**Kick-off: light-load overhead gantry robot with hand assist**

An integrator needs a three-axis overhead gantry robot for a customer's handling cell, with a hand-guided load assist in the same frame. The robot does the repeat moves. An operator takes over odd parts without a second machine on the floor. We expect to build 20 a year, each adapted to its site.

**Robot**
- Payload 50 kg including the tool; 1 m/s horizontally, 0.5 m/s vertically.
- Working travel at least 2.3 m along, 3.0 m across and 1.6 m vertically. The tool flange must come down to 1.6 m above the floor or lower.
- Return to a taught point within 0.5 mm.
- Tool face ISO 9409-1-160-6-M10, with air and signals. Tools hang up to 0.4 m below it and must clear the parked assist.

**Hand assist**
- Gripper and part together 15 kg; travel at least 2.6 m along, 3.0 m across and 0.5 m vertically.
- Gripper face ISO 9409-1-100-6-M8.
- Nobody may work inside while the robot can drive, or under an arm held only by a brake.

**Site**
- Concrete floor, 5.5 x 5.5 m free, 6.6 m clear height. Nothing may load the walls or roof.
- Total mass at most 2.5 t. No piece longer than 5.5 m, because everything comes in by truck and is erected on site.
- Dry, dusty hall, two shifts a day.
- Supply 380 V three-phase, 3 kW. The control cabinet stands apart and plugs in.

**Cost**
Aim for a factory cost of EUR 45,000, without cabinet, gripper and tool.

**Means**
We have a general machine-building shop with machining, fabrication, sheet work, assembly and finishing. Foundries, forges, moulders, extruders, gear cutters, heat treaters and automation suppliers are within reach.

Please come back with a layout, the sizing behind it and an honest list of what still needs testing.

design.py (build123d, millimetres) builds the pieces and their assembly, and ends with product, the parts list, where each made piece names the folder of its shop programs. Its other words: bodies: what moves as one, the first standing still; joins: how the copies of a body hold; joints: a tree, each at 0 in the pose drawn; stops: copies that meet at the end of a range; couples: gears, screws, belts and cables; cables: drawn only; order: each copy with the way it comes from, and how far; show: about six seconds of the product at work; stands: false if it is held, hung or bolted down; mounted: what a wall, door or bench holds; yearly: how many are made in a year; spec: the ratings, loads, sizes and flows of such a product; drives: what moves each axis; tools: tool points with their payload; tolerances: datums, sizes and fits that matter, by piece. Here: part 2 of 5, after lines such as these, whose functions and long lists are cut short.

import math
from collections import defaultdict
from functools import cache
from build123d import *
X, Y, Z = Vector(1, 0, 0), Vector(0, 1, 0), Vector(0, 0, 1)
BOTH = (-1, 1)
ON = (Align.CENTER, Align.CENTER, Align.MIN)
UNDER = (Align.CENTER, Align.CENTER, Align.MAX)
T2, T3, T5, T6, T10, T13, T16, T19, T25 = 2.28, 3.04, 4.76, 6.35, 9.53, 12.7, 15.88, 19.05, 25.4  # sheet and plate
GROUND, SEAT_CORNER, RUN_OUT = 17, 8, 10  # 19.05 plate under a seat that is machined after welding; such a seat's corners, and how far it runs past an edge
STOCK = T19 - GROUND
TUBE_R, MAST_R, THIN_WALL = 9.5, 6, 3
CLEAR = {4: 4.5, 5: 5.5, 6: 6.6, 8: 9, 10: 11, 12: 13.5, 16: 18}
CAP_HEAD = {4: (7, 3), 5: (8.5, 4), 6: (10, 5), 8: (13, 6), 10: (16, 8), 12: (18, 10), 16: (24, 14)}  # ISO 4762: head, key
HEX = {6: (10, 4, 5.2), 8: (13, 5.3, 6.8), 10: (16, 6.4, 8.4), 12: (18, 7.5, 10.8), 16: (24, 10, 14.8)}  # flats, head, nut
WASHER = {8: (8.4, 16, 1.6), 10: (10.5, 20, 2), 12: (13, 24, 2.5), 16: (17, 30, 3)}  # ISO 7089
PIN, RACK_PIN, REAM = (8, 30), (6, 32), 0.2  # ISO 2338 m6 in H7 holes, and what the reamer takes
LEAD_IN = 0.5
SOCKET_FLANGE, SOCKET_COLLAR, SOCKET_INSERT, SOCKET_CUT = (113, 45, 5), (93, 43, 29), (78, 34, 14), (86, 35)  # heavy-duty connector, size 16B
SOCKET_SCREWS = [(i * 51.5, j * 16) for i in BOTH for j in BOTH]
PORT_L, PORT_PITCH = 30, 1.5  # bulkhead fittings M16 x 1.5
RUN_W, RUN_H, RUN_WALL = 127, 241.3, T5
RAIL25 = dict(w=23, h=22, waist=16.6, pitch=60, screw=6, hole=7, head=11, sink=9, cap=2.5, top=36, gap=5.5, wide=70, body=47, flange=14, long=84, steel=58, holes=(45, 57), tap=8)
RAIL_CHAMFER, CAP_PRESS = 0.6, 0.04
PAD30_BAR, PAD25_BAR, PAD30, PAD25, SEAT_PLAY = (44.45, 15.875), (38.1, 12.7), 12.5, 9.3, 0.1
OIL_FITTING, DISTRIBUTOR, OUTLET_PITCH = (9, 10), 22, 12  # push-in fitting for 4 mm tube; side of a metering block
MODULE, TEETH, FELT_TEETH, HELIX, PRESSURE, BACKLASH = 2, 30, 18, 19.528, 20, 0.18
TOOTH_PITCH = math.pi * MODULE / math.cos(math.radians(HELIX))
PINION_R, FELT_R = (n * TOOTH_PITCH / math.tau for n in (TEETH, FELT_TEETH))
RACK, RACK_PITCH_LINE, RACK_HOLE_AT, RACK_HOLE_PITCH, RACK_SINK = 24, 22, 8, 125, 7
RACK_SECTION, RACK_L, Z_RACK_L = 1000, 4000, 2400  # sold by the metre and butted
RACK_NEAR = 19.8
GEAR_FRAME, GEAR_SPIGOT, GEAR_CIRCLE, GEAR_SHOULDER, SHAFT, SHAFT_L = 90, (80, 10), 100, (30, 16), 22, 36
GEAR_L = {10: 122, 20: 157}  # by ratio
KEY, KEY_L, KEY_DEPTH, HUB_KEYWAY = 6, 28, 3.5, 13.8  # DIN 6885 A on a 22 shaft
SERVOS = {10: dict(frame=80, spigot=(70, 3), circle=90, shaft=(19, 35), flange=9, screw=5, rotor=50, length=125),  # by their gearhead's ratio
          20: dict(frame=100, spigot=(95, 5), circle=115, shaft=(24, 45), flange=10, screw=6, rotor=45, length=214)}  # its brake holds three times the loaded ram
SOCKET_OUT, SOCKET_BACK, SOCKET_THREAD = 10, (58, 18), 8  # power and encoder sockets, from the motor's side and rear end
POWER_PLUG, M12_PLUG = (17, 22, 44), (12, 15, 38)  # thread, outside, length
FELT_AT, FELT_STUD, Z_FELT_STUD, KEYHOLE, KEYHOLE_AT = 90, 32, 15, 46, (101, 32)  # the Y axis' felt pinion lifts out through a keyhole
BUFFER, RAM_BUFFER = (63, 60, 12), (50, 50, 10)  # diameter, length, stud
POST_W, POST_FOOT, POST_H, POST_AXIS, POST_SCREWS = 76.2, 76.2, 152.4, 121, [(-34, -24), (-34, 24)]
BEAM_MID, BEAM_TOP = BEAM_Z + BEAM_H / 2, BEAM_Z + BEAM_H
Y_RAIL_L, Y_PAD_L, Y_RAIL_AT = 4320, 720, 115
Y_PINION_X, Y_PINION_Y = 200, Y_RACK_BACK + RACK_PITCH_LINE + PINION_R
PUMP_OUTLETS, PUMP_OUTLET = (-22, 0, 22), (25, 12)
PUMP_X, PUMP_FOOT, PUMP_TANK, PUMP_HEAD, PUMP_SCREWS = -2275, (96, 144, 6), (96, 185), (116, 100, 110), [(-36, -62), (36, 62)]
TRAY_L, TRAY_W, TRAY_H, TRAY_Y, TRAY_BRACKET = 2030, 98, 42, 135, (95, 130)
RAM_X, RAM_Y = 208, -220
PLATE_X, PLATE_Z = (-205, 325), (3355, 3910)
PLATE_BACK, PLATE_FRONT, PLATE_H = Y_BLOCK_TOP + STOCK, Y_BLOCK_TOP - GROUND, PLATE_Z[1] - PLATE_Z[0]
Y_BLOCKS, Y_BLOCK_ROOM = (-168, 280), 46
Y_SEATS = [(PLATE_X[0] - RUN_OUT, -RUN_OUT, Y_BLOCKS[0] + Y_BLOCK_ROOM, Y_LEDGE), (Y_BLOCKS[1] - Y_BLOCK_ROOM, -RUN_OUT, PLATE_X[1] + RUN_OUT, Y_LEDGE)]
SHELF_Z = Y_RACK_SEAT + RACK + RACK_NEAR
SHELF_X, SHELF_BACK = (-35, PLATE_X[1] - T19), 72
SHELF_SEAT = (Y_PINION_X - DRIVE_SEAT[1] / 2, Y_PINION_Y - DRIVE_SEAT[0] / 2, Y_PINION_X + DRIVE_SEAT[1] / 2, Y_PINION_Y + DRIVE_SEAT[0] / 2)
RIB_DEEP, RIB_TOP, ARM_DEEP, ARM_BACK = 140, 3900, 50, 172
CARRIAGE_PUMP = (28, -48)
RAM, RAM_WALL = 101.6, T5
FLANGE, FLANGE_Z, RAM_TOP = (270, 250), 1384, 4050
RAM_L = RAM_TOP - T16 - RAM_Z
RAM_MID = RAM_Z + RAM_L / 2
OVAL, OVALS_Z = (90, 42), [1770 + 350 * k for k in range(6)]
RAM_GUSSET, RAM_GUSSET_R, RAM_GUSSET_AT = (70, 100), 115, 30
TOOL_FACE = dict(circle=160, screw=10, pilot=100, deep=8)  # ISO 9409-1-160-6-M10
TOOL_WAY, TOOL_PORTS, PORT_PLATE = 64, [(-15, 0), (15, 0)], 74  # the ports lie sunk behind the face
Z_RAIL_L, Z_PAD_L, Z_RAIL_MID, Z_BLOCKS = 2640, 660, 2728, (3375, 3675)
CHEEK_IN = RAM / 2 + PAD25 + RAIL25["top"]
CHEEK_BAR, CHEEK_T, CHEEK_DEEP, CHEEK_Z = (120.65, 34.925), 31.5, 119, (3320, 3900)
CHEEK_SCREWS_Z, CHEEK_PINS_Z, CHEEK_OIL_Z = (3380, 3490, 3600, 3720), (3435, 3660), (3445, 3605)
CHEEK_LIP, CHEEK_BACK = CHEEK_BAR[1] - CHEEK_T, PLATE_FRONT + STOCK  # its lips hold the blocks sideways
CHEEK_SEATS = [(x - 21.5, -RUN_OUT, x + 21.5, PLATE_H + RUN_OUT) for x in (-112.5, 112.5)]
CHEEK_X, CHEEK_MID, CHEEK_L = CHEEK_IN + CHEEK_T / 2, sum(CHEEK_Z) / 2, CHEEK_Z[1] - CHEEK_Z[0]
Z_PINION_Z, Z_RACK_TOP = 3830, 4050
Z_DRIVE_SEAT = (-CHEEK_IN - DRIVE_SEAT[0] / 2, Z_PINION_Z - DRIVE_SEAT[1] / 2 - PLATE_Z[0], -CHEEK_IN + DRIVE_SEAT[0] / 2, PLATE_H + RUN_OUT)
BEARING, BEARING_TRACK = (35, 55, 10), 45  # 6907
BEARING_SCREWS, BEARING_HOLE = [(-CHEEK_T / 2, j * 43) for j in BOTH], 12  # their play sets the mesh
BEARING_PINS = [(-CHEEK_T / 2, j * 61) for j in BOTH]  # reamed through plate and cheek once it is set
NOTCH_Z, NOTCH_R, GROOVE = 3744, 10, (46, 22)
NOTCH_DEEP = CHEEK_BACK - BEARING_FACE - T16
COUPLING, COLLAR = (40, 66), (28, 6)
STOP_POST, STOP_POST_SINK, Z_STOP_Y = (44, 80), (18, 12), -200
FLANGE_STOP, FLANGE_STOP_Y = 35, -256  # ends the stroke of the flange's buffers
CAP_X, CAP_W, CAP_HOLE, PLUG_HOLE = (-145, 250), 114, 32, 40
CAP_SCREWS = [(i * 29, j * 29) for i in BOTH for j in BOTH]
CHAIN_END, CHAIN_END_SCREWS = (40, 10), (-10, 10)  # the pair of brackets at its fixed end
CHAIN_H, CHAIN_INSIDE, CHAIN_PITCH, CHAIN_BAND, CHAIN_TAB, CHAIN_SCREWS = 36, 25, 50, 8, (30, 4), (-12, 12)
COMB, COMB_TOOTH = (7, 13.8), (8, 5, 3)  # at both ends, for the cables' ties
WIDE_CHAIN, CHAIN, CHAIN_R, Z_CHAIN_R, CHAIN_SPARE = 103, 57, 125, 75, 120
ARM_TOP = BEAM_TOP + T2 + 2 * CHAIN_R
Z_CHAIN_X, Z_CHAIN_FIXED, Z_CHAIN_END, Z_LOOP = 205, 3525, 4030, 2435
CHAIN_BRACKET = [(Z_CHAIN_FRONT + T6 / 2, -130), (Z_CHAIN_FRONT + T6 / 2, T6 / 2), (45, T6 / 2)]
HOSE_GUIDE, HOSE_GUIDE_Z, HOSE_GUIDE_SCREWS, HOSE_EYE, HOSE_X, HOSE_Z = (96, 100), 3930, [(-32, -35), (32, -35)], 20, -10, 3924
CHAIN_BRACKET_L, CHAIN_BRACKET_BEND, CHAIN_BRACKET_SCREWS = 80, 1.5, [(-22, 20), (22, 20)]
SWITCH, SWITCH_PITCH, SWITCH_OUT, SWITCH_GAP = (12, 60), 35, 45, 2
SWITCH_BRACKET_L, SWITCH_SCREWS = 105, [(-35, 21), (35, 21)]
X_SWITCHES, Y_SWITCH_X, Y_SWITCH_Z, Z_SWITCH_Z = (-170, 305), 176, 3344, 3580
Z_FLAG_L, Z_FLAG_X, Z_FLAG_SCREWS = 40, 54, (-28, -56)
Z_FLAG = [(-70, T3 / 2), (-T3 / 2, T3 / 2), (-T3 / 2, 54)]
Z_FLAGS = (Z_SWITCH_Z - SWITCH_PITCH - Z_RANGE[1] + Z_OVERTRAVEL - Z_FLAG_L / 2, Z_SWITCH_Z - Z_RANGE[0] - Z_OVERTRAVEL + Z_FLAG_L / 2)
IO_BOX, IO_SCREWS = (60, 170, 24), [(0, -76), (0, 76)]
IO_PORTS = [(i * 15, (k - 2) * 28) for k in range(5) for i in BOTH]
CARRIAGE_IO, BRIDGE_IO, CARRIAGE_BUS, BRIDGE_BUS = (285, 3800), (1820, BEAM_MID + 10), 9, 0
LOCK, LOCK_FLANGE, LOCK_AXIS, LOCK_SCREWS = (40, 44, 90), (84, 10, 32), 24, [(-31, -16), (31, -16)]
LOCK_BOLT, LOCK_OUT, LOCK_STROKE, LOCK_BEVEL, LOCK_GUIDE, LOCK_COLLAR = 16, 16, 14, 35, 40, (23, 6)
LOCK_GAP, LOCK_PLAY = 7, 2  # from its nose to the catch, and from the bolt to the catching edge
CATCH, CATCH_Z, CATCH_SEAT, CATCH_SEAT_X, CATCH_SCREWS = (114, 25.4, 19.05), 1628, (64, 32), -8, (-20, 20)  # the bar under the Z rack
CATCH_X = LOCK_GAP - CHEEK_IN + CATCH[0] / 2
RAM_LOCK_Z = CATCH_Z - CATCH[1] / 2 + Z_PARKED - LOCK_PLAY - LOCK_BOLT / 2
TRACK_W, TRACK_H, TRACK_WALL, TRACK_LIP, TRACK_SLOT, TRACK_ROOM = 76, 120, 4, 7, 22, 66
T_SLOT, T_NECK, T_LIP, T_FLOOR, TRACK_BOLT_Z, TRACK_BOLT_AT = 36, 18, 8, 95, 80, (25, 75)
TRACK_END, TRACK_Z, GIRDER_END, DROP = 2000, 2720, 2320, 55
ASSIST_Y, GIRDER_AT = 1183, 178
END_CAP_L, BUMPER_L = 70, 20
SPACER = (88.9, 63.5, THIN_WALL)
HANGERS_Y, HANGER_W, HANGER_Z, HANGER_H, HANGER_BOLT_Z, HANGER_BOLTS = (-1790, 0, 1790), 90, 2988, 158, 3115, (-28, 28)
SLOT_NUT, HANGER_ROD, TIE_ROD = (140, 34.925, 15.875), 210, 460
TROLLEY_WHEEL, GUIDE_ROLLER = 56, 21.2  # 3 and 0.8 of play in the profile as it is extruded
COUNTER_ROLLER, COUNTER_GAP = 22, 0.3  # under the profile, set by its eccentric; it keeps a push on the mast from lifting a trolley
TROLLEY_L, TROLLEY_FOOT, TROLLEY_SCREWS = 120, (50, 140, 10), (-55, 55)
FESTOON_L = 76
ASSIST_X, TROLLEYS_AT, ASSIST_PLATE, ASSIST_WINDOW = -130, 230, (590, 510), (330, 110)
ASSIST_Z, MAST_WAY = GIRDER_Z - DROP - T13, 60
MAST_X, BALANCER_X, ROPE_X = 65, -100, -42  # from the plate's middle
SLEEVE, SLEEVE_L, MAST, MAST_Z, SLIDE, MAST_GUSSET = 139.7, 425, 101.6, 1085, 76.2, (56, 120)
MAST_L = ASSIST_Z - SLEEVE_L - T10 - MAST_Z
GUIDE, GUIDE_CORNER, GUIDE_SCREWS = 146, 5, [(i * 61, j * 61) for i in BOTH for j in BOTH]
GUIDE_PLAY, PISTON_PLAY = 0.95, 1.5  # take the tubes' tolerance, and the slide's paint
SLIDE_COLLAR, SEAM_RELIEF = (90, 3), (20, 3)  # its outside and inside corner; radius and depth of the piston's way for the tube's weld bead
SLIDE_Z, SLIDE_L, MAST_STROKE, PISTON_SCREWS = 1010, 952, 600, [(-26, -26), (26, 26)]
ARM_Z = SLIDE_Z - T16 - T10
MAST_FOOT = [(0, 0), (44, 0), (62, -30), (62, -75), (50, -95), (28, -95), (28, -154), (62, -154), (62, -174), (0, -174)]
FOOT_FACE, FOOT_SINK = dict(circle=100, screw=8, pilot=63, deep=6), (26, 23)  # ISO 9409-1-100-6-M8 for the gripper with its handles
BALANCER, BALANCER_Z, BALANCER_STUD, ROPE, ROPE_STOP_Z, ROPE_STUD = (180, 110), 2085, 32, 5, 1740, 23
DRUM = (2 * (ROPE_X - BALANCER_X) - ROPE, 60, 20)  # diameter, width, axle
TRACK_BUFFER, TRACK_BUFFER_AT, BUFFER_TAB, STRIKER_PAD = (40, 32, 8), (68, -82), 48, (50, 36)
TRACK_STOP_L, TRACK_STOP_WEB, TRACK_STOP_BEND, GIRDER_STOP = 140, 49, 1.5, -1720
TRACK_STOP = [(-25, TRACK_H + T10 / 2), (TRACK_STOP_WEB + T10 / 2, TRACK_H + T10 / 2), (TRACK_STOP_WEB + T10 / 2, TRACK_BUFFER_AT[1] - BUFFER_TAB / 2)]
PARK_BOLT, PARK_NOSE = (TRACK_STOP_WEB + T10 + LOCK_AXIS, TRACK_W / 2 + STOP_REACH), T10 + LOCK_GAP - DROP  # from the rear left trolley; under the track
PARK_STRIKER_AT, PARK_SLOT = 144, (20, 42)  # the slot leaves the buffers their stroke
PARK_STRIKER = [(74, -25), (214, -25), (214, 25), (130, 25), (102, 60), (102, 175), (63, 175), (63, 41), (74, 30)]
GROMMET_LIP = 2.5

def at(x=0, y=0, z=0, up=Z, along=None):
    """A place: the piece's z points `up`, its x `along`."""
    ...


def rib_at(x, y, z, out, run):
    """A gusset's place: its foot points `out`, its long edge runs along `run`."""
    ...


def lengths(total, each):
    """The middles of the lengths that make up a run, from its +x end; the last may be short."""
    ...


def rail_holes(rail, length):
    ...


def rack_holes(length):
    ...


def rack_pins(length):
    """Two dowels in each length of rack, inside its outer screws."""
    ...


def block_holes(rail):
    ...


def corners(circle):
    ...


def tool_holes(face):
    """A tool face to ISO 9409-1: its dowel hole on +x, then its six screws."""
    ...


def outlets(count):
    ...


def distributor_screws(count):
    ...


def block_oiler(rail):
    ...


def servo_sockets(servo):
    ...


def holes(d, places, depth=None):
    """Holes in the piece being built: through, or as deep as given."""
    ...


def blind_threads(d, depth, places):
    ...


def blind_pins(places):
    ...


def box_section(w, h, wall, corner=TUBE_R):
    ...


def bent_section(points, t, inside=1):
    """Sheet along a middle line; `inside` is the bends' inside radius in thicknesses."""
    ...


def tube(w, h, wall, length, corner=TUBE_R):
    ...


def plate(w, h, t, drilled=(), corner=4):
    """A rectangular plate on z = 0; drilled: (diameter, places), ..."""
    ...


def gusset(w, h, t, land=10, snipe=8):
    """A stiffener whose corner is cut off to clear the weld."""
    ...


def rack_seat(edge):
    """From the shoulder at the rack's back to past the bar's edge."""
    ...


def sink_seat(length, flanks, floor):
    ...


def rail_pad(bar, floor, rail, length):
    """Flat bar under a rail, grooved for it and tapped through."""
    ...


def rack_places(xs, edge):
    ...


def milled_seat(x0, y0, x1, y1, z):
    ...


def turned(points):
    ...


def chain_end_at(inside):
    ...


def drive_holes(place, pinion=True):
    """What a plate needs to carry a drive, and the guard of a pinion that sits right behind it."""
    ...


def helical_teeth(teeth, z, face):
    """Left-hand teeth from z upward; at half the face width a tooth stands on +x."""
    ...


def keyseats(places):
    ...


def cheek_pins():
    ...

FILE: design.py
def make_carriage_plate():
    """Seen from the front; y is the height above its lower edge."""
    low = PLATE_Z[0]
    with BuildPart() as part:
        with BuildSketch():
            with Locations((sum(PLATE_X) / 2, PLATE_H / 2)):
                RectangleRounded(PLATE_X[1] - PLATE_X[0], PLATE_H, 6)
            with Locations((0, BEAM_MID + 30 - low)):
                SlotOverall(270, 120, rotation=90, mode=Mode.SUBTRACT)  # lightens it behind the ram
        extrude(amount=T19)
        for seats, z in (([*Y_SEATS, Z_DRIVE_SEAT], 0), (CHEEK_SEATS, GROUND)):
            for seat in seats:
                extrude(milled_seat(*seat, z), STOCK, mode=Mode.SUBTRACT)
        holes(CLEAR[8], [(x + a, BEAM_MID + j * Y_RAIL_AT + b - low) for x in Y_BLOCKS for j in BOTH for a, b in block_holes(RAIL25)])
        holes(CLEAR[10], [(i * CHEEK_X, z - low) for i in BOTH for z in CHEEK_SCREWS_Z])
        holes(PIN[0], cheek_pins())
        drive_holes(Pos(-CHEEK_IN, Z_PINION_Z - low), pinion=False)
        holes(CLEAR[6], [(Z_CHAIN_X + i * chain_end_at(CHAIN), Z_CHAIN_FIXED - low) for i in BOTH])
        holes(6, [(Y_SWITCH_X + x, Y_SWITCH_Z + z - low) for x, z in SWITCH_SCREWS])
        holes(6, [(Z_CHAIN_X + x, HOSE_GUIDE_Z + z - low) for x, z in HOSE_GUIDE_SCREWS])
        holes(4, [(CARRIAGE_IO[0] + x, CARRIAGE_IO[1] + z - low) for x, z in IO_SCREWS])
        holes(4, [(x, BEAM_MID + z - low) for x in Y_BLOCKS for z in distributor_screws(5)])
    return part.part


def make_drive_shelf():
    with BuildPart() as part:
        with BuildSketch() as outline:
            with Locations((SHELF_X[0], PLATE_BACK)):
                Rectangle(SHELF_X[1] - SHELF_X[0], SHELF_BACK - PLATE_BACK, align=Align.MIN)
            fillet(outline.vertices().group_by(Axis.Y)[-1], 8)
            drive = at(Y_PINION_X, Y_PINION_Y, 0, -Z, -Y)
            felt = (drive * Pos(PINION_R - FELT_R, FELT_AT)).position
            SlotCenterPoint((felt + Vector(KEYHOLE_AT)) / 2, felt, CLEAR[10], mode=Mode.SUBTRACT)
            with Locations(KEYHOLE_AT):
                Circle(KEYHOLE / 2, mode=Mode.SUBTRACT)
        extrude(amount=T19)
        extrude(milled_seat(*SHELF_SEAT, GROUND), STOCK, mode=Mode.SUBTRACT)
        drive_holes(drive)
        holes(6, [(CARRIAGE_PUMP[0] + x, CARRIAGE_PUMP[1] + y) for x, y in PUMP_SCREWS])
    return part.part


def make_striker_rib():
    """Stiffens the shelf and meets the right-hand buffer."""
    high = RIB_TOP - SHELF_Z
    with BuildPart() as part:
        with BuildSketch():
            Polygon((0, 0), (SHELF_BACK - PLATE_BACK - 10, 0), (SHELF_BACK - PLATE_BACK - 10, 30), (RIB_DEEP, high - 45), (60, high), (0, high), align=None)
        extrude(amount=T19)
    return part.part


def make_y_chain_arm():
    """Meets the left-hand buffer and carries the moving end of the bridge's chain."""
    high, back = ARM_TOP - SHELF_Z, ARM_BACK - PLATE_BACK
    with BuildPart() as part:
        with BuildSketch():
            Polygon((0, 0), (RIB_DEEP, 0), (RIB_DEEP, high - ARM_DEEP - 20), (RIB_DEEP + 20, high - ARM_DEEP), (back, high - ARM_DEEP), (back, high), (60, high), (0, RIB_TOP - SHELF_Z), align=None)
        extrude(amount=T19)
        blind_threads(6, 14, [at(TRAY_Y + y - PLATE_BACK, high, T19 / 2, Y) for y in CHAIN_SCREWS])
    return part.part


def make_hose_guide():
    """Leads the tool's air line over the carriage plate, above the Z chain."""
    return plate(*HOSE_GUIDE, T3, [(CLEAR[6], HOSE_GUIDE_SCREWS), (HOSE_EYE, [(HOSE_X, HOSE_Z - HOSE_GUIDE_Z)])], 8)


def cheek_seat():
    return [CHEEK_BACK - RAM_Y + j * (RAIL25["wide"] + SEAT_PLAY) / 2 for j in BOTH]


def cheek_body(hand):
    """A cheek's x runs up on the right and down on the left, its y forward, its z outward from the blocks' seat."""
    up, middle = lambda z: hand * (z - CHEEK_MID), CHEEK_BACK - RAM_Y
    with Locations((0, 0, -CHEEK_LIP)):
        Box(CHEEK_L, CHEEK_DEEP, CHEEK_BAR[1], align=(Align.CENTER, Align.MIN, Align.MIN))
    sink_seat(CHEEK_L, cheek_seat(), -RUN_OUT)
    holes(CLEAR[8], [(up(z) + a, middle + b) for z in Z_BLOCKS for a, b in block_holes(RAIL25)] + [(up(z), middle) for z in CHEEK_OIL_Z])
    blind_threads(10, 20, [at(up(z), 0, CHEEK_T / 2, -Y) for z in CHEEK_SCREWS_Z] + [at(up(CHEEK_Z[1]), CHEEK_BACK - Z_STOP_Y, CHEEK_T / 2, X * hand)])
    blind_pins([at(up(z), 0, CHEEK_T / 2, -Y) for z in CHEEK_PINS_Z])


def make_right_cheek():
    with BuildPart() as part:
        cheek_body(1)
        blind_threads(6, 12, [at(Z_SWITCH_Z - CHEEK_MID + x, CHEEK_DEEP, z, Y) for x, z in SWITCH_SCREWS])
    return part.part


def make_left_cheek():
    on_notch = lambda points: [at(CHEEK_MID - Z_PINION_Z - y, NOTCH_DEEP, -x, Y) for x, y in points]
    with BuildPart() as part:
        cheek_body(-1)
        with BuildSketch(Plane.XY.offset(-CHEEK_LIP)):  # seat of the bearing plate
            with Locations((CHEEK_MID - NOTCH_Z, NOTCH_DEEP)):
                RectangleRounded(CHEEK_L, CHEEK_DEEP, NOTCH_R, align=(Align.MAX, Align.MIN))
        extrude(amount=CHEEK_BAR[1], mode=Mode.SUBTRACT)
        with Locations((CHEEK_MID - Z_PINION_Z, 0, -CHEEK_LIP)):  # way for the Z shaft
            Box(GROOVE[0], CHEEK_DEEP, GROOVE[1] + CHEEK_LIP, align=(Align.CENTER, Align.MIN, Align.MIN), mode=Mode.SUBTRACT)
        blind_threads(10, 20, on_notch(BEARING_SCREWS))
        blind_pins(on_notch(BEARING_PINS))
        blind_threads(8, 14, [at(CHEEK_MID - RAM_LOCK_Z + x, CHEEK_DEEP, -z, Y) for x, z in LOCK_SCREWS])
    return part.part


def stop_post(h):
    r = STOP_POST[0] / 2
    with BuildPart() as part:
        revolve(turned([(0, 0), (r - 1, 0), (r, 1), (r, h - 1), (r - 1, h), (0, h)]), Axis.Z)
        with Locations((0, 0, h)):
            CounterBoreHole(CLEAR[10] / 2, STOP_POST_SINK[0] / 2, STOP_POST_SINK[1])
    return part.part


def make_stop_post():
    return stop_post(STOP_POST[1])


def make_flange_stop():
    return stop_post(FLANGE_STOP)


# ================================================================ Ram
def make_ram_tube():
    """Its x runs up, its z toward the front."""
    with BuildPart() as part:
        extrude(box_section(RAM, RAM, RAM_WALL), RAM_L / 2, dir=X, both=True)
        with BuildSketch():
            with Locations(*[(z - RAM_MID, 0) for z in OVALS_Z]):
                SlotOverall(*OVAL)
        extrude(amount=-RAM / 2, mode=Mode.SUBTRACT)
        holes(4, [(z - RAM_MID, -Z_FLAG_X - x, RAM / 2) for z in Z_FLAGS for x in Z_FLAG_SCREWS], 2 * RAM_WALL)
    return part.part


def make_tool_flange():
    """Its face lies on z = 0."""
    with BuildPart() as part:
        with BuildSketch():
            RectangleRounded(*FLANGE, 4)
        extrude(amount=GROUND)
        with Locations(at(up=-Z)):
            CounterBoreHole(TOOL_WAY / 2, TOOL_FACE["pilot"] / 2, TOOL_FACE["deep"])
        chamfer([e for e in part.edges().filter_by(GeomType.CIRCLE).group_by(Axis.Z)[0] if e.radius > TOOL_WAY / 2], LEAD_IN)
        holes(TOOL_FACE["screw"], tool_holes(TOOL_FACE))
        holes(10, [(i * CHEEK_X, y - RAM_Y) for i in BOTH for y in (Z_STOP_Y, FLANGE_STOP_Y)])
    return part.part


def make_port_plate():
    return plate(PORT_PLATE, PORT_PLATE, T10, [(16, TOOL_PORTS)], 6)


def make_ram_gusset():
    (w, h), land = RAM_GUSSET, 8
    with BuildPart() as part:
        with BuildSketch():
            with BuildLine():
                Polyline((land, h), (0, h), (0, land), (land, 0), (w, 0), (w, land))
                RadiusArc((w, land), (land, h), RAM_GUSSET_R)
            make_face()
        extrude(amount=T10 / 2, both=True)
    return part.part


def make_catch_seat():
    return plate(*CATCH_SEAT, T13, [(10, [(x, 0) for x in CATCH_SCREWS])])


def make_catch_bar():
    with BuildPart() as part:
        Box(*CATCH, align=ON)
        holes(CLEAR[10], [(CATCH_SEAT_X + x - CATCH_X, 0) for x in CATCH_SCREWS])
    return part.part


def make_ram_plug():
    return plate(RAM, RAM, T16, [(10, CAP_SCREWS), (PLUG_HOLE, [(0, 0)])], TUBE_R)


def make_z_rail_pad():
    return rail_pad(PAD25_BAR, PAD25, RAIL25, Z_PAD_L)


def rack_pad(length):
    edge = PAD25_BAR[0] / 2
    with BuildPart() as part:
        Box(length, *PAD25_BAR, align=ON)
        sink_seat(length, rack_seat(edge), PAD25)
        holes(6, rack_places(rack_holes(length), edge))
        holes(RACK_PIN[0], rack_places(rack_pins(length), edge))
    return part.part


def make_z_rack_pad():
    return rack_pad(RACK_SECTION)


def make_short_rack_pad():
    return rack_pad(Z_RACK_L % RACK_SECTION)


def make_ram_cap():
    with BuildPart() as part:
        with BuildSketch():
            with Locations((sum(CAP_X) / 2, 0)):
                RectangleRounded(CAP_X[1] - CAP_X[0], CAP_W, 8)
        extrude(amount=T16)
        holes(CAP_HOLE, [(0, 0)])
        holes(CLEAR[10], CAP_SCREWS)
        holes(RAM_BUFFER[2], [(i * CHEEK_X, Z_STOP_Y - RAM_Y) for i in BOTH])
        holes(8, [(Z_CHAIN_X + x, y) for x, y in CHAIN_BRACKET_SCREWS])
    return part.part


def make_z_chain_bracket():
    with BuildPart() as part:
        extrude(bent_section(CHAIN_BRACKET, T6, CHAIN_BRACKET_BEND), CHAIN_BRACKET_L / 2, dir=X, both=True)
        holes(CLEAR[8], CHAIN_BRACKET_SCREWS)
        holes(6, [at(x, 0, Z_CHAIN_END - RAM_TOP - T16, Y) for x in CHAIN_SCREWS])
    return part.part


def make_z_flag():
    with BuildPart() as part:
        extrude(bent_section(Z_FLAG, T3), Z_FLAG_L / 2, dir=X, both=True)
        holes(CLEAR[4], [(0, y) for y in Z_FLAG_SCREWS])
    return part.part


# ================================================================ Assist
def track_outline():
    """The crane profile: a running chamber open below, a closed void, a T-slot on top."""
    w, inner, top = TRACK_W / 2, TRACK_W / 2 - TRACK_WALL, TRACK_H - T_LIP
    flute = lambda z: [(w, z - 3), (w - 1, z - 2), (w - 1, z + 2), (w, z + 3)]
    half = [(inner, TRACK_ROOM), (inner, TRACK_LIP), (TRACK_SLOT / 2, TRACK_LIP), (TRACK_SLOT / 2, 0), (w - 4, 0), (w, 4), *flute(22), *flute(42),
            (w, TRACK_H - 4), (w - 4, TRACK_H), (T_NECK / 2, TRACK_H), (T_NECK / 2, top), (T_SLOT / 2, top), (T_SLOT / 2, T_FLOOR)]
    void = [(inner, TRACK_ROOM + TRACK_WALL), (inner, top), (T_SLOT / 2 + TRACK_WALL, top), (T_SLOT / 2 + TRACK_WALL, T_FLOOR - TRACK_WALL)]
    return [side + [(-y, z) for y, z in reversed(side)] for side in (half, void)]


def crane_profile(end, bolts):
    outline, void = track_outline()
    with BuildPart() as part:
        with BuildSketch(Plane.YZ):
            Polygon(*outline, align=None)
            Polygon(*void, align=None, mode=Mode.SUBTRACT)
        extrude(amount=end, both=True)
        holes(CLEAR[10], [at(i * (end - x), 0, TRACK_BOLT_Z, Y) for i in BOTH for x in bolts])
    return part.part


def make_assist_track():
    return crane_profile(TRACK_END, TRACK_BOLT_AT[:1])


def make_assist_girder():
    return crane_profile(GIRDER_END, TRACK_BOLT_AT)


def make_girder_spacer():
    return tube(*SPACER, 2 * GIRDER_AT - TRACK_W)


def make_slot_nut():
    with BuildPart() as part:
        Box(*SLOT_NUT, align=UNDER)
        holes(16, [(0, 0)])
        holes(12, [(x, 0) for x in TROLLEY_SCREWS])
    return part.part


def make_track_stop():
    """It lies on a crane profile and hangs down beside it; the one on the left track carries the parking lock."""
    with BuildPart() as part:
        extrude(bent_section(TRACK_STOP, T10, TRACK_STOP_BEND), TRACK_STOP_L / 2, dir=X, both=True)
        holes(CLEAR[12], [(x, 0) for x in TROLLEY_SCREWS])
        holes(8, [at(x, 0, PARK_NOSE - z, Y) for x, z in LOCK_SCREWS])
    return part.part


def make_buffer_tab():
    return plate(BUFFER_TAB, BUFFER_TAB, T10, [(TRACK_BUFFER[2], [(0, 0)])])


def make_striker_pad():
    return plate(*STRIKER_PAD, T10, corner=2)


def make_park_striker():
    with BuildPart() as part:
        with BuildSketch() as outline:
            Polygon(*PARK_STRIKER, align=None)
            fillet(outline.vertices(), 4)
            with Locations((PARK_BOLT[0], PARK_BOLT[1] + LOCK_BOLT / 2 + LOCK_PLAY)):
                RectangleRounded(*PARK_SLOT, 3, align=(Align.CENTER, Align.MAX), mode=Mode.SUBTRACT)
        extrude(amount=T10)
        holes(CLEAR[12], [(PARK_STRIKER_AT + x, 0) for x in TROLLEY_SCREWS])
    return part.part


def make_hanger_floor():
    return plate(RUN_W + 2 * T10 + 20, HANGER_W, T10, [(CLEAR[16], [(0, 0)])])


def make_hanger_side():
    return plate(HANGER_W, HANGER_H, T10, [(CLEAR[12], [(x, HANGER_BOLT_Z - HANGER_Z - T10 - HANGER_H / 2) for x in HANGER_BOLTS])], corner=2)


def make_assist_plate():
    with BuildPart() as part:
        with BuildSketch():
            RectangleRounded(*ASSIST_PLATE, 20)
            with Locations(*[(0, j * (ASSIST_PLATE[1] / 2)) for j in BOTH]):
                RectangleRounded(ASSIST_WINDOW[0], 2 * ASSIST_WINDOW[1], 30, mode=Mode.SUBTRACT)
        extrude(amount=T13)
        holes(12, [(i * TROLLEYS_AT, j * GIRDER_AT + y) for i in BOTH for j in BOTH for y in TROLLEY_SCREWS])
        holes(CLEAR[12], [(BALANCER_X, 0)])
        holes(MAST_WAY, [(MAST_X, 0)])
    return part.part


def make_mast_sleeve():
    return tube(SLEEVE, SLEEVE, THIN_WALL, SLEEVE_L)


def make_mast_gusset():
    return gusset(*MAST_GUSSET, T6)


def make_sleeve_floor():
    return plate(SLEEVE, SLEEVE, T10, [(CLEAR[10], [(36, 0)])], TUBE_R)  # meets the buffer on the piston; the hole vents the mast


def make_mast_tube():
    return tube(MAST, MAST, THIN_WALL, MAST_L, MAST_R)


def square_ring(outside, inside, t, corner, bore_corner, screw):
    with BuildPart() as part:
        with BuildSketch():
            RectangleRounded(outside, outside, corner)
            RectangleRounded(inside, inside, bore_corner, mode=Mode.SUBTRACT)
        extrude(amount=t)
        holes(screw, GUIDE_SCREWS)
    return part.part


def make_mast_flange():
    return square_ring(GUIDE, MAST - 2 * THIN_WALL, T10, 8, MAST_R - THIN_WALL, 8)


def make_mast_guide():
    return square_ring(GUIDE, SLIDE + GUIDE_PLAY, T19, 8, GUIDE_CORNER, CLEAR[8])


def make_mast_slide():
    return tube(SLIDE, SLIDE, THIN_WALL, SLIDE_L, MAST_R)


def make_slide_collar():
    """One of two halves; each lies on two flats of the tube, whatever its size and corners."""
    outside, inside, end = SLIDE_COLLAR[0] / 2, SLIDE / 2, MAST_R - SLIDE / 2
    with BuildPart() as part:
        with BuildSketch() as outline:
            Polygon((inside, end), (outside, end), (outside, outside), (end, outside), (end, inside), (inside, inside), align=None)
            for corner, radius in ((inside, SLIDE_COLLAR[1]), (outside, 10)):
                fillet(outline.vertices().sort_by_distance((corner, corner, 0))[0], radius)
        extrude(amount=T6)
    return part.part


def make_slide_top():
    return plate(SLIDE, SLIDE, T10, [(8, PISTON_SCREWS), (CLEAR[10], [(0, 0)])], MAST_R)


def make_slide_bottom():
    return plate(SLIDE, SLIDE, T16, [(16, [(0, 0)])], MAST_R)


def make_mast_piston():
    size, (r, deep) = MAST - 2 * THIN_WALL - PISTON_PLAY, SEAM_RELIEF
    with BuildPart() as part:
        with BuildSketch():
            RectangleRounded(size, size, 12)
            with PolarLocations(size / 2 + r - deep, 4):
                Circle(r, mode=Mode.SUBTRACT)
        extrude(amount=T19)
        holes(CLEAR[8], PISTON_SCREWS)
        holes(RAM_BUFFER[2], [(0, 0)])
    return part.part


def make_rope_arm():
    with BuildPart() as part:
        with BuildSketch():
            Circle(60)
            with Locations(((ROPE_X - MAST_X) / 2, 0)):
                SlotCenterToCenter(MAST_X - ROPE_X, 36)
        extrude(amount=T10)
        holes(CLEAR[16], [(0, 0)])
        holes(CLEAR[8], [(ROPE_X - MAST_X, 0)])
    return part.part

def make_mast_foot():
    face, flange = at(0, 0, MAST_FOOT[-1][1], -Z), MAST_FOOT[-3][1] - MAST_FOOT[-1][1]
    with BuildPart() as part:
        revolve(turned(MAST_FOOT), Axis.Z)
        with Locations(face):
            CounterBoreHole(CLEAR[16] / 2, FOOT_SINK[0] / 2, FOOT_SINK[1])
        holes(FOOT_FACE["pilot"], [face], FOOT_FACE["deep"])
        chamfer(part.edges().filter_by(GeomType.CIRCLE).group_by(Axis.Z)[0].sort_by(SortBy.RADIUS)[0], LEAD_IN)
        holes(FOOT_FACE["screw"], [face * Pos(point) for point in tool_holes(FOOT_FACE)], flange + 1)
    return part.part


# ================================================================ Bought parts
def shank(d, length):
    return [(d / 2, 0), (d / 2, 0.6 - length), (d / 2 - 0.6, -length), (0, -length)]


@cache
def cap_screw(d, length):
    head, key = CAP_HEAD[d]
    with BuildPart() as part:
        revolve(turned([(0, d), (0.45 * head, d), (head / 2, 0.9 * d), (head / 2, 0), *shank(d, length)]), Axis.Z)
        with BuildSketch(Plane.XY.offset(d)):
            RegularPolygon(key / 2, 6, major_radius=False)
        extrude(amount=-0.55 * d, mode=Mode.SUBTRACT)
    return part.part


def hexagon(flats, high):
    r, c = flats / 2, flats * 0.062
    with BuildPart() as part:
        with BuildSketch():
            RegularPolygon(r, 6, major_radius=False)
        extrude(amount=high)
        revolve(turned([(0, 0), (r - 0.05, 0), (1.16 * r, c), (1.16 * r, high - c), (r - 0.05, high), (0, high)]), Axis.Z, mode=Mode.INTERSECT)
    return part.part


@cache
def hex_bolt(d, length):
    with BuildPart() as part:
        add(hexagon(*HEX[d][:2]))
        revolve(turned([(0, 0), *shank(d, length)]), Axis.Z)
    return part.part


@cache
def nut(d, high=None):
    with BuildPart() as part:
        add(hexagon(HEX[d][0], high or HEX[d][2]))
        Hole(d / 2)
    return part.part


@cache
def lock_nut(d):
    flats, _, high = HEX[d]
    with BuildPart() as part:
        add(hexagon(flats, high))
        with Locations((0, 0, high)):
            Cone(0.47 * flats, 0.4 * flats, 0.3 * d, align=ON)
        Hole(d / 2)
    return part.part


@cache
def dowel_pin(d, length):
    with BuildPart() as part:
        Cylinder(d / 2, length, align=ON)
        chamfer(part.edges().filter_by(GeomType.CIRCLE), 0.6)
    return part.part


@cache
def washer(d):
    bore, outside, t = WASHER[d]
    with BuildPart() as part:
        Cylinder(outside / 2, t, align=ON)
        Hole(bore / 2)
    return part.part


@cache
def rod(d, length):
    with BuildPart() as part:
        revolve(turned([(0, 0), *shank(d, length)]), Axis.Z)
    return part.part


def rail_section(rail, play=0):
    w, n, h = rail["w"] / 2 + play, rail["waist"] / 2 + play, rail["h"]
    half = [(w - RAIL_CHAMFER, 0), (w, RAIL_CHAMFER), (w, 0.45 * h), (n, 0.58 * h), (n, 0.68 * h), (w, 0.8 * h), (w, 0.95 * h + play), (w - 0.05 * h, h + play)]
    with BuildSketch(Plane.YZ) as section:
        Polygon(*half, *[(-y, z) for y, z in reversed(half)], align=None)
    return section.sketch


def make_rail(rail, length):
    with BuildPart() as part:
        extrude(rail_section(rail), length / 2, dir=X, both=True)
        with Locations(*[(x, 0, rail["h"]) for x in rail_holes(rail, length)]):
            CounterBoreHole(rail["hole"] / 2, rail["head"] / 2, rail["sink"], depth=rail["h"])
    return part.part


def make_rail_cap(rail):
    with BuildPart() as part:
        Cylinder((rail["head"] + CAP_PRESS) / 2, rail["cap"], align=UNDER)
    return part.part


def make_block(rail):
    high = rail["top"] - rail["gap"]
    with BuildPart() as part:
        with Locations((0, 0, rail["top"])):
            Box(rail["steel"], rail["body"], high, align=UNDER)
            Box(rail["steel"], rail["wide"], rail["flange"], align=UNDER)
        with Locations((0, 0, rail["gap"])):  # end caps with their wipers
            Box(rail["long"], rail["body"] - 1.5, high - 1.5, align=ON)
        with Locations(block_oiler(rail)):
            Cylinder(OIL_FITTING[0] / 2, OIL_FITTING[1], align=UNDER)
        extrude(rail_section(rail, 0.15), rail["long"], dir=X, both=True, mode=Mode.SUBTRACT)
        holes(rail["tap"], [(x, y, rail["top"]) for x, y in block_holes(rail)], rail["flange"])
    return part.part


def make_rack(length):
    """Its back lies on y = 0, its seat on z = 0; at half its height a tooth gap lies on x = 0."""
    slope = math.tan(math.radians(HELIX))
    flank = math.tan(math.radians(PRESSURE)) / math.cos(math.radians(HELIX))
    root, reach = RACK_PITCH_LINE - 1.25 * MODULE, round(length / 2 / TOOTH_PITCH) + 2
    low, high = TOOTH_PITCH / 4 - 1.25 * MODULE * flank, TOOTH_PITCH / 4 + MODULE * flank
    teeth = [(k * TOOTH_PITCH + slope * RACK / 2 + x, y) for k in range(reach, -reach - 1, -1) for x, y in ((high, RACK), (low, root), (-low, root), (-high, RACK))]
    with BuildPart() as part:  # the butt joints of its metre lengths are left out
        with BuildSketch():
            Polygon((teeth[-1][0], 0), (teeth[0][0], 0), *teeth, align=None)
        extrude(amount=RACK * math.hypot(1, slope), dir=Vector(-slope, 0, 1).normalized())
        Box(length, 3 * RACK, 3 * RACK, mode=Mode.INTERSECT)
        with Locations(*[(x, RACK_HOLE_AT, RACK) for x in rack_holes(length)]):
            CounterBoreHole(3.5, 5.5, RACK_SINK, depth=RACK)
        holes(RACK_PIN[0], [(x, RACK_HOLE_AT) for x in rack_pins(length)])
        Box(length, 1, 1, rotation=(45, 0, 0), mode=Mode.SUBTRACT)  # chamfer that clears the shoulder's root
    return part.part


def make_gearhead(ratio):
    length, servo = GEAR_L[ratio], SERVOS[ratio]
    adapter = max(GEAR_FRAME, servo["frame"])
    with BuildPart() as part:
        for top, deep, side, cut in ((0, 24, GEAR_FRAME, 5), (-24, length - 58, GEAR_FRAME, 14), (34 - length, 34, adapter, 6)):  # output flange, ring gear, motor adapter
            with BuildSketch(Plane.XY.offset(top)) as section:
                Rectangle(side, side)
                chamfer(section.vertices(), cut)
            extrude(amount=-deep)
        Cylinder(GEAR_SPIGOT[0] / 2 - 0.01, GEAR_SPIGOT[1], align=ON)
        Hole(GEAR_SHOULDER[0] / 2 + 0.03)
        holes(36.06, [(0, 0, -length)], length - 60)
        holes(servo["spigot"][0] + 0.02, [(0, 0, -length)], servo["spigot"][1] + 1)
        holes(6, corners(GEAR_CIRCLE), 12)
        holes(servo["screw"], [(x, y, -length) for x, y in corners(servo["circle"])], 14)
    return part.part


def make_gearhead_output():
    r, shoulder, end = SHAFT / 2 - 0.005, GEAR_SHOULDER[1], GEAR_SHOULDER[1] + SHAFT_L
    with BuildPart() as part:
        revolve(turned([(0, -59.5), (GEAR_SHOULDER[0] / 2, -59.5), (GEAR_SHOULDER[0] / 2, shoulder), (r, shoulder), (r, end - 1), (r - 1, end), (0, end)]), Axis.Z)
        extrude(keyseats([shoulder + SHAFT_L / 2]), KEY, dir=X, mode=Mode.SUBTRACT)
        holes(8, [(0, 0, end)], 19)
    return part.part


def make_gearhead_input(ratio):
    bore, deep = SERVOS[ratio]["shaft"]
    with BuildPart() as part:
        with Locations((0, 0, -60.1)):
            Cylinder(18, GEAR_L[ratio] - 66, align=UNDER)
        holes(bore, [(0, 0, -GEAR_L[ratio])], deep + 1)
        with Locations((0, 0, -GEAR_L[ratio])):  # its clamping slit
            Box(20, 1.5, deep + 1, align=(Align.MIN, Align.CENTER, Align.MIN), mode=Mode.SUBTRACT)
    return part.part


def make_servo(servo):
    frame, length = servo["frame"], servo["length"]
    with BuildPart() as part:
        with BuildSketch():
            RectangleRounded(frame, frame, 6)
        extrude(amount=-servo["flange"])
        with BuildSketch():
            RegularPolygon(frame / 2 - 0.5, 8, major_radius=False, rotation=22.5)
        extrude(amount=34 - length)
        Cylinder(frame / 2 - 4, length, align=UNDER)  # encoder cover
        Cylinder(servo["spigot"][0] / 2, servo["spigot"][1], align=ON)
        for socket, (thread, outside, _) in zip(servo_sockets(servo), (POWER_PLUG, M12_PLUG)):
            with Locations(socket):
                Box(outside + 4, outside + 4, 20, align=UNDER)
                Cylinder(thread / 2, SOCKET_THREAD, align=ON)
        holes(CLEAR[servo["screw"]], corners(servo["circle"]))
        holes(servo["shaft"][0] + 0.06, [(0, 0)], length - 20)
        with Locations((0, 0, -19)):
            Cylinder(servo["rotor"] / 2 + 0.5, length - 66, align=UNDER, mode=Mode.SUBTRACT)
    return part.part


def make_servo_rotor(servo):
    (d, out), length = servo["shaft"], servo["length"]
    with BuildPart() as part:
        with Locations((0, 0, out)):
            Cylinder(d / 2, length + out - 21, align=UNDER)
        with Locations((0, 0, -19.2)):
            Cylinder(servo["rotor"] / 2, length - 66.4, align=UNDER)
    return part.part


def make_plug(thread, outside, length):
    r = outside / 2
    with BuildPart() as part:
        revolve(turned([(thread / 2, 0), (r, 0), (r, 12), (r - 1, 13), (r - 1, length - 12), (r - 3, length), (0, length), (0, SOCKET_THREAD + 1), (thread / 2, SOCKET_THREAD + 1)]), Axis.Z)
    return part.part


def make_socket_cap():
    with BuildPart() as part:
        Cylinder(M12_PLUG[1] / 2, SOCKET_THREAD + 3, align=ON)
        holes(M12_PLUG[0], [(0, 0)], SOCKET_THREAD + 1)
    return part.part


def make_key():
    with BuildPart() as part:
        with BuildSketch():
            SlotOverall(KEY_L, KEY)
        extrude(amount=KEY)
    return part.part


def make_coupling():
    with BuildPart() as part:
        Cylinder(COUPLING[0] / 2, COUPLING[1], align=ON)
        Hole(SHAFT / 2)
        Box(HUB_KEYWAY, KEY, COUPLING[1], align=(Align.MIN, Align.CENTER, Align.MIN), mode=Mode.SUBTRACT)
        Box(COUPLING[0], 1.5, COUPLING[1], align=(Align.MAX, Align.CENTER, Align.MIN), mode=Mode.SUBTRACT)  # its clamping slit
    return part.part


def make_bearing_ring(bore, outside):
    with BuildPart() as part:
        Cylinder(outside / 2, BEARING[2], align=ON)
        Hole(bore / 2)
        chamfer([e for e in part.edges().filter_by(GeomType.CIRCLE) if round(2 * e.radius, 3) in BEARING[:2]], 0.6)
    return part.part


def make_felt_pinion():
    with BuildPart() as part:
        add(helical_teeth(FELT_TEETH, RACK_NEAR, RACK))
        Hole(6.05)
    return part.part


def make_felt_axle(stud):
    near, far = RACK_NEAR - 0.2, RACK_NEAR + RACK + 0.2
    with BuildPart() as part:
        revolve(turned([(2, -stud), (5, -stud), (5, 0), (8, 0), (8, near), (6, near), (6, far), (9, far), (9, far + 3), (2, far + 3)]), Axis.Z)
    return part.part


def make_buffer(d, length, stud):
    with BuildPart() as part:
        Cylinder(d / 2, length, align=ON)
        fillet(part.edges().group_by(Axis.Z)[-1], d / 7)
        Cylinder(stud / 2, 15, align=UNDER)
    return part.part


def make_switch():
    d, length = SWITCH
    with BuildPart() as part:
        revolve(turned([(0, 0), (d / 2, 0), (d / 2, 8 - length), (4, 6 - length), (4, -length), (0, -length)]), Axis.Z)
    return part.part


def make_lock():
    """Its nose lies on z = 0; it is screwed on by the face toward -y."""
    with BuildPart() as part:
        with Locations((0, -LOCK_AXIS)):
            Box(*LOCK, align=(Align.CENTER, Align.MIN, Align.MAX))
            Box(*LOCK_FLANGE, align=(Align.CENTER, Align.MIN, Align.MAX))
        with Locations((0, 0, -LOCK[2])):
            Cylinder(M12_PLUG[0] / 2, SOCKET_THREAD, align=UNDER)
        holes(LOCK_BOLT + 0.1, [(0, 0)], LOCK_GUIDE)
        with Locations((0, 0, -LOCK_GUIDE)):
            Cylinder(LOCK_COLLAR[0] / 2 + 0.5, LOCK_COLLAR[1] + LOCK_STROKE, align=UNDER, mode=Mode.SUBTRACT)
        holes(CLEAR[8], [at(x, 0, z, Y) for x, z in LOCK_SCREWS])
    return part.part


def make_lock_bolt():
    """As it stands when it is out; its bevel, toward -x, lets the catch push it back."""
    r, collar, back = LOCK_BOLT / 2, LOCK_COLLAR[0] / 2, -LOCK_GUIDE - LOCK_COLLAR[1]
    with BuildPart() as part:
        revolve(turned([(0, back), (collar, back), (collar, -LOCK_GUIDE), (r, -LOCK_GUIDE), (r, LOCK_OUT), (0, LOCK_OUT)]), Axis.Z)
        with Locations(Pos(0, 0, LOCK_OUT) * Rot(0, LOCK_BEVEL, 0)):
            Box(LOCK_BOLT, 2 * LOCK_BOLT, 2 * LOCK_OUT, align=(Align.MAX, Align.CENTER, Align.CENTER), mode=Mode.SUBTRACT)
    return part.part


def make_distributor(count):
    """Its outlets stand on top, its inlet at the end toward +x."""
    length = count * OUTLET_PITCH + DISTRIBUTOR
    with BuildPart() as part:
        Box(length, DISTRIBUTOR, DISTRIBUTOR, align=ON)
        with Locations(*[(x, 0, DISTRIBUTOR) for x in outlets(count)], at(length / 2, 0, DISTRIBUTOR / 2, X)):
            Cylinder(OIL_FITTING[0] / 2, OIL_FITTING[1], align=ON)
        holes(CLEAR[4], [(x, 0) for x in distributor_screws(count)])
    return part.part


def make_io_box():
    with BuildPart() as part:
        with BuildSketch():
            RectangleRounded(*IO_BOX[:2], 10)
        extrude(amount=IO_BOX[2])
        with Locations(*[(x, y, IO_BOX[2]) for x, y in IO_PORTS]):
            Cylinder(M12_PLUG[0] / 2, SOCKET_THREAD, align=ON)
        holes(CLEAR[4], IO_SCREWS)
    return part.part


def make_base_socket():
    with BuildPart() as part:
        Box(*SOCKET_FLANGE, align=ON)
        with BuildSketch():
            RectangleRounded(*SOCKET_COLLAR[:2], 4)
        extrude(amount=SOCKET_COLLAR[2])
        with Locations((0, 0, 16)):  # the cabinet's plug goes in here, and a lever locks it to the two lugs
            Box(*SOCKET_INSERT, align=ON, mode=Mode.SUBTRACT)
            Cylinder(4, SOCKET_COLLAR[1] + 12, rotation=(90, 0, 0))
        Box(*SOCKET_INSERT, align=UNDER)
        holes(CLEAR[4], SOCKET_SCREWS)
    return part.part


def make_pump_tank():
    with BuildPart() as part:
        Box(*PUMP_FOOT, align=ON)
        Cylinder(PUMP_TANK[0] / 2 - 0.5, PUMP_TANK[1], align=ON)
        holes(CLEAR[6], PUMP_SCREWS)
    return part.part


def make_pump_head():
    with BuildPart() as part:
        with BuildSketch(Plane.XY.offset(PUMP_TANK[1])):
            RectangleRounded(*PUMP_HEAD[:2], 8)
        extrude(amount=PUMP_HEAD[2])
        with Locations(*[at(x, PUMP_HEAD[1] / 2, PUMP_TANK[1] + PUMP_OUTLET[0], Y) for x in PUMP_OUTLETS]):  # the cable's gland between two oil outlets
            Cylinder(6, PUMP_OUTLET[1], align=ON)
    return part.part


def make_grommet(hole, wall, bore, flange):
    inner, outer, neck, lip = bore / 2, flange / 2, hole / 2, GROMMET_LIP
    with BuildPart() as part:
        revolve(turned([(inner, lip), (outer, lip), (outer, 0), (neck, 0), (neck, -wall), (neck + 1, -wall), (neck - 1, -wall - lip), (inner, -wall - lip)]), Axis.Z)
    return part.part


def make_bulkhead():
    with BuildPart() as part:
        add(hexagon(19, 5))
        revolve(turned([(0, 11), (6, 11), (6, 0), (8, 0), (8, -T16), (6, -T16), (6, -PORT_L), (0, -PORT_L)]), Axis.Z)
    return part.part


def make_chain(inside, radius, fixed, moving):
    """The loop's centre is the origin; the fixed run lies below it, the moving run above, each as long as given to its screws."""
    tab, floor = CHAIN_TAB
    low, bend, wide, h, room = fixed + CHAIN_END[0] / 2, math.pi * radius, inside + 2 * CHAIN_BAND, CHAIN_H / 2, CHAIN_INSIDE / 2
    length = low + bend + moving - tab / 2
    count = round(length / CHAIN_PITCH)

    def point(s, out):
        a = min(max(s - low, 0), bend) / radius
        return min(s - low, 0) - max(s - low - bend, 0) + (radius + out) * math.sin(a), -(radius + out) * math.cos(a)

    def band(ends, at_each_pin):
        edge = [ends[0], *[(length * k / count + s, out) for k in range(1, count) for s, out in at_each_pin], ends[1]]
        with BuildSketch(Plane.XZ) as side:
            Polygon(*[point(s, out) for s, out in edge], *[point(s, -out) for s, out in reversed(edge)], align=None)
        return side.sketch

    with BuildPart() as part:
        extrude(band([(0, h), (length, h)], [(-7, h), (0, h - 7), (7, h)]), wide / 2, both=True)  # the links' side plates
        extrude(band([(-1, room), (length + 1, room)], [(-14, room), (-14, h + 4), (14, h + 4), (14, room)]), inside / 2, both=True, mode=Mode.SUBTRACT)  # leaves their cross bars
        with Locations((-moving, 0, radius - h)):  # the moving end's bracket
            Box(tab, wide, floor, align=ON)
        holes(CLEAR[6], [(-moving, y, radius - h) for y in CHAIN_SCREWS], 2 * floor)
        with Locations((-moving - tab / 2, 0, radius - h), (-low, 0, -radius - h)):
            Box(COMB[0], wide, COMB[1], align=(Align.MIN, Align.CENTER, Align.MIN))
            with Locations((0, 0, COMB[1])), GridLocations(0, 2 * COMB_TOOTH[1], 1, inside // (2 * COMB_TOOTH[1]) + 1):
                Box(*COMB_TOOTH, align=(Align.MAX, Align.CENTER, Align.MAX))
    return part.part


def make_chain_end():
    with BuildPart() as part:  # the pin that holds the chain's last link is left out
        Box(*CHAIN_END, CHAIN_H, align=ON)
        chamfer(part.edges().filter_by(Axis.X).group_by(Axis.Y)[-1], 1.5)
        holes(6, [at(x, 0, CHAIN_H / 2 + 4, Y) for x in CHAIN_END_SCREWS])
        holes(6, [(0, 0)], 14)
    return part.part


def make_end_cap():
    with BuildPart() as part:
        with Locations((0, 0, TRACK_H / 2)):
            Box(END_CAP_L, TRACK_W, TRACK_H, align=(Align.MIN, Align.CENTER, Align.CENTER))
        chamfer(part.edges().filter_by(Axis.X), 4)
        with Locations((0, 0, TRACK_BOLT_Z + 0.5)):  # tongue in the profile's void
            Box(44, TRACK_W - 2 * TRACK_WALL - 0.4, 20.6, align=(Align.MAX, Align.CENTER, Align.CENTER))
        with Locations(at(0, 0, 36, -X)):
            Cylinder(18, BUMPER_L, align=ON)
        holes(CLEAR[10], [at(-TRACK_BOLT_AT[0], 0, TRACK_BOLT_Z, Y)])
    return part.part


def wheels(d, spots, z):
    """Pairs of wheels for the lips of a track, in one with their trolley"""
    with Locations(*[at(x, 0, z, Y) for x in spots]):
        Cylinder(5, 50)
        with Locations((0, 0, -21.5), (0, 0, 21.5)):
            Cylinder(d / 2, 14)


def make_trolley(guided):
    """Only one profile of each pair guides; in the other the trolleys float 5 to either side."""
    with BuildPart() as part:
        with Locations((0, 0, 16)):
            Box(TROLLEY_L, 12, 40, align=ON)
        wheels(TROLLEY_WHEEL, (-30, 30), TRACK_LIP + TROLLEY_WHEEL / 2)
        wheels(COUNTER_ROLLER, (0,), -COUNTER_GAP - COUNTER_ROLLER / 2)
        with Locations((0, 0, -DROP)):
            Box(TROLLEY_FOOT[0], 12, DROP + 16, align=ON)
            Box(*TROLLEY_FOOT, align=ON)
        if guided:
            with Locations(*[(i * 46, 0, -2) for i in BOTH]):  # rollers in the slot
                Cylinder(GUIDE_ROLLER / 2, 18, align=ON)
        holes(CLEAR[12], [(0, y) for y in TROLLEY_SCREWS])
    return part.part


def make_festoon_trolley():
    with BuildPart() as part:
        with Locations((0, 0, 14)):
            Box(FESTOON_L, 12, 26, align=ON)
        wheels(32, (-20, 20), TRACK_LIP + 16)
        with Locations((0, 0, -34)):
            Box(34, 20, 50, align=ON)
        with BuildSketch(Plane.XZ):  # its cable saddle
            Polygon((-33, -62), (33, -62), (33, -48), (17, -34), (-17, -34), (-33, -48), align=None)
        extrude(amount=36, both=True)
    return part.part


def make_balancer():
    """Its origin is the shoulder of its swivel stud."""
    (d, thick), centre = BALANCER, BALANCER_Z - ASSIST_Z
    with BuildPart() as part:
        with Locations(at(0, 0, centre, Y)):
            Cylinder(d / 2, thick)
        fillet(part.edges().filter_by(GeomType.CIRCLE), 22)
        with Locations(at(0, 0, centre, Y)):
            Cylinder(d / 4, thick + 16)
        with BuildSketch(Plane.XZ):  # its yoke and rope guide
            Polygon((-70, centre + 50), (-60, centre - 60), (30, centre - 140), (76, centre - 140), (76, centre + 40), (18, centre + 130), (-18, centre + 130), align=None)
        extrude(amount=20, both=True)
        with Locations(at(0, 0, centre + 165, Y)):
            Torus(34, 9)
        Cylinder(7, -centre - 195, align=UNDER)
        Cylinder(11, 14, align=UNDER)
        Cylinder(6, BALANCER_STUD, align=ON)
        with Locations(at(0, 0, centre, Y)):  # room for the drum
            Cylinder(DRUM[0] / 2 + ROPE + 1, DRUM[1] + 0.4, mode=Mode.SUBTRACT)
            Cylinder(DRUM[2] / 2 + 0.03, thick, mode=Mode.SUBTRACT)
        holes(ROPE + 2, [(ROPE_X - BALANCER_X, 0, centre - 140)], 140)
    return part.part


def make_balancer_drum():
    with BuildPart() as part:  # with its spring inside
        Cylinder(DRUM[0] / 2, DRUM[1])
        Cylinder(DRUM[2] / 2, BALANCER[1] - 1)
    return part.part


def make_rope_end():
    """The balancer's rope below its rubber stop, with a threaded end fitting."""
    stop, r = ROPE_STOP_Z - ARM_Z - T10, ROPE / 2
    with BuildPart() as part:
        revolve(turned([(0, -ROPE_STUD), (4, -ROPE_STUD), (4, 0), (8, 0), (8, 24), (r, 34), (r, stop - 66), (20, stop - 66), (33, stop - 44), (33, stop + 44), (20, stop + 66), (0, stop + 66)]), Axis.Z)
    return part.part


# ================================================================ Where each copy sits, and the order in which it goes there
PLACES, BODIES, JOINS, JOINTS, COUPLES, CABLES = defaultdict(list), defaultdict(list, frame=[]), [], [], [], []
SIDES, LOCKED, PATCHED = (X, Y, -X, -Y), ", thread lock", ", nylon patch"


def listed(vector):
    return [round(c, 4) + 0 for c in vector]


def aim(place, way):
    """A direction of the piece, as it points in the product."""
    return (place * Pos(way)).position - place.position


def pattern(place, points, z=0, up=Z):
    return [place * at(x, y, z, up) for x, y in points]


def copy_of(name, place, body):
    PLACES[name].append(place)
    BODIES[body].append(f"{name}-{len(PLACES[name])}")
    return BODIES[body][-1]


class Stage:
    """What is built together before it goes into the next larger whole."""

    def __init__(self, name, body="frame"):
        self.name, self.body, self.steps, self.around = name, body, [], None

    def put(self, name, places, way=Z, travel=60, weld=(), body=None):
        """Each copy comes from `way`, a direction of its own. Welds are MAG fillets."""
        copies, paths = [], defaultdict(list)
        for place in places if isinstance(places, list) else [places]:
            copies.append(copy_of(name, place, body or self.body))
            paths[tuple(tuple(listed(move)) for move in self.way_out(place, aim(place, way), travel))].append(copies[-1])
            JOINS.extend([copies[-1], other, "weld"] for other in weld)
        self.steps += [{"put": group, "path": [list(move) for move in path]} for path, group in paths.items()]
        return copies

    def way_out(self, place, way, travel):
        """What stands round a post or a tube also moves away from it."""
        if not self.around:
            return [way * travel]
        out = place.position - self.around.position
        return [way * max(travel, 100), max((side for side in (*SIDES, Z, -Z) if abs(side.dot(way)) < 0.5), key=out.dot) * 250]

    def butt(self, name, place, total, each, weld, way=Z, short=None):
        """A bar in lengths, welded on end to end; `short` names what is left over."""
        names = [name] * (total // each) + [short]
        return [self.put(own, place * Pos(x, 0), way, weld=weld)[0] for own, x in zip(names, lengths(total, each))]

    def unit(self, parts, place, way=Z, travel=60):
        """The parts of one bought unit; parts: (name, body, turn about its axis), ..."""
        copies = [copy_of(name, place * Rot(0, 0, turn), body or self.body) for name, body, turn in parts]
        self.steps.append({"put": copies, "from": listed(aim(place, way)), "travel": travel})
        return copies

    def screw(self, d, length, places, kind="Cap screw", washers=False, body=None, lock=""):
        if washers:
            self.put(f"Washer M{d}", places, travel=20)
            places = [place * Pos(0, 0, WASHER[d][2]) for place in places]
        return self.put(f"{kind} M{d}x{length}{lock}", places, travel=length + 5, body=body)

    def bolt(self, d, length, places, washers=False, lock=""):
        return self.screw(d, length, places, "Bolt", washers, lock=lock)

    def nut(self, d, places, washers=False, travel=45, kind="Nut"):
        if washers:
            self.put(f"Washer M{d}", places, travel=travel)
            places = [place * Pos(0, 0, WASHER[d][2]) for place in places]
        return self.put(f"{kind} M{d}", places, travel=travel)

    def pin(self, size, places, *pieces):
        """Dowels, driven in flush with `places`."""
        d, length = size
        for copy in self.put(f"Dowel pin {d}x{length}", [place * Pos(0, 0, -length) for place in places], travel=length + 5):
            JOINS.extend([copy, piece, "press"] for piece in pieces)

    def set_screws(self, d, length, tips, nut_at):
        """Bolts whose tips bear at `tips`, each locked by a nut that was run onto it before."""
        for tip in tips:
            pair = Stage(f"set screw {len(PLACES[f'Nut M{d}']) + 1} M{d}", self.body)
            pair.bolt(d, length, [tip * Pos(0, 0, length)])
            pair.put(f"Nut M{d}", tip * Pos(0, 0, nut_at), -Z, nut_at + 25)
            self.take(pair, *self.way_out(tip, aim(tip, Z), nut_at + 5))

    def take(self, stage, *path):
        """`path` leads from its place outward."""
        self.steps += [{"group": stage.name, "steps": stage.steps}, {"put": ["@" + stage.name], "path": [listed(move) for move in path]}]


def hinge(name, on, place, **words):
    JOINTS.append({"name": name, "type": "hinge", "on": on, "moves": name, "at": listed(place.position), "axis": listed(aim(place, Z)), **words})


def slide_joint(name, on, moves, place, axis, span, **words):
    return {"name": name, "type": "slide", "on": on, "moves": moves, "at": listed(place), "axis": listed(axis), "range": listed(span), **words}


def lay_rail(stage, name, rail, length, place, screw):
    host, spots = stage.put(name, place)[0], [(x, 0) for x in rail_holes(rail, length)]
    stage.screw(rail["screw"], screw, pattern(place, spots, rail["h"] - rail["sink"]))
    JOINS.extend([cap, host, "press"] for cap in stage.put(f"Rail cap M{rail['screw']}", pattern(place, spots, rail["h"]), travel=10))


def slide_on_block(stage, name, rail, place, way, travel, body):
    """Gives the place of its oil fitting."""
    stage.put(name, place, way, travel, body=body)
    return place * block_oiler(rail)


def lay_rack(stage, name, length, place, seats):
    """It is screwed down against its shoulder, then reamed and dowelled."""
    rack, pins = stage.put(name, place)[0], pattern(place, [(x, RACK_HOLE_AT) for x in rack_pins(length)], RACK)
    stage.screw(6, 25, pattern(place, [(x, RACK_HOLE_AT) for x in rack_holes(length)], RACK - RACK_SINK))
    for k, seat in enumerate(seats):
        stage.pin(RACK_PIN, pins[2 * k:2 * k + 2], rack, seat)
    return rack


def fit_buffer_post(stage, place, screw):
    post = Stage(f"buffer post {len(PLACES['Buffer post']) + 1}", stage.body)
    post.put("Post rib", place * rib_at(0, T19, T19, Y, Z), X, weld=post.put("Buffer post", place))
    stage.take(post, Z * 60)
    stage.screw(10, screw, pattern(place, [(b, -a) for a, b in POST_SCREWS], T19))
    return stage.put("Buffer", place * at(0, 0, POST_AXIS, -Y), travel=20)[0]


def fit_grommet(stage, name, place, host):
    JOINS.append([stage.put(name, place, travel=25)[0], host, "snap"])


def fit_switch(stage, seat, face, up, name="Proximity switch"):
    """Its face lies at the height `face` over its seat. Gives the place where its lead leaves."""
    stage.put(name, seat * at(0, 0, face, up), travel=70)
    stage.put("Switch nut", [seat * Pos(0, 0, T3), seat * at(up=-Z)], travel=60)
    return seat * at(0, 0, face, up) * at(0, 0, -SWITCH[1], -Z)
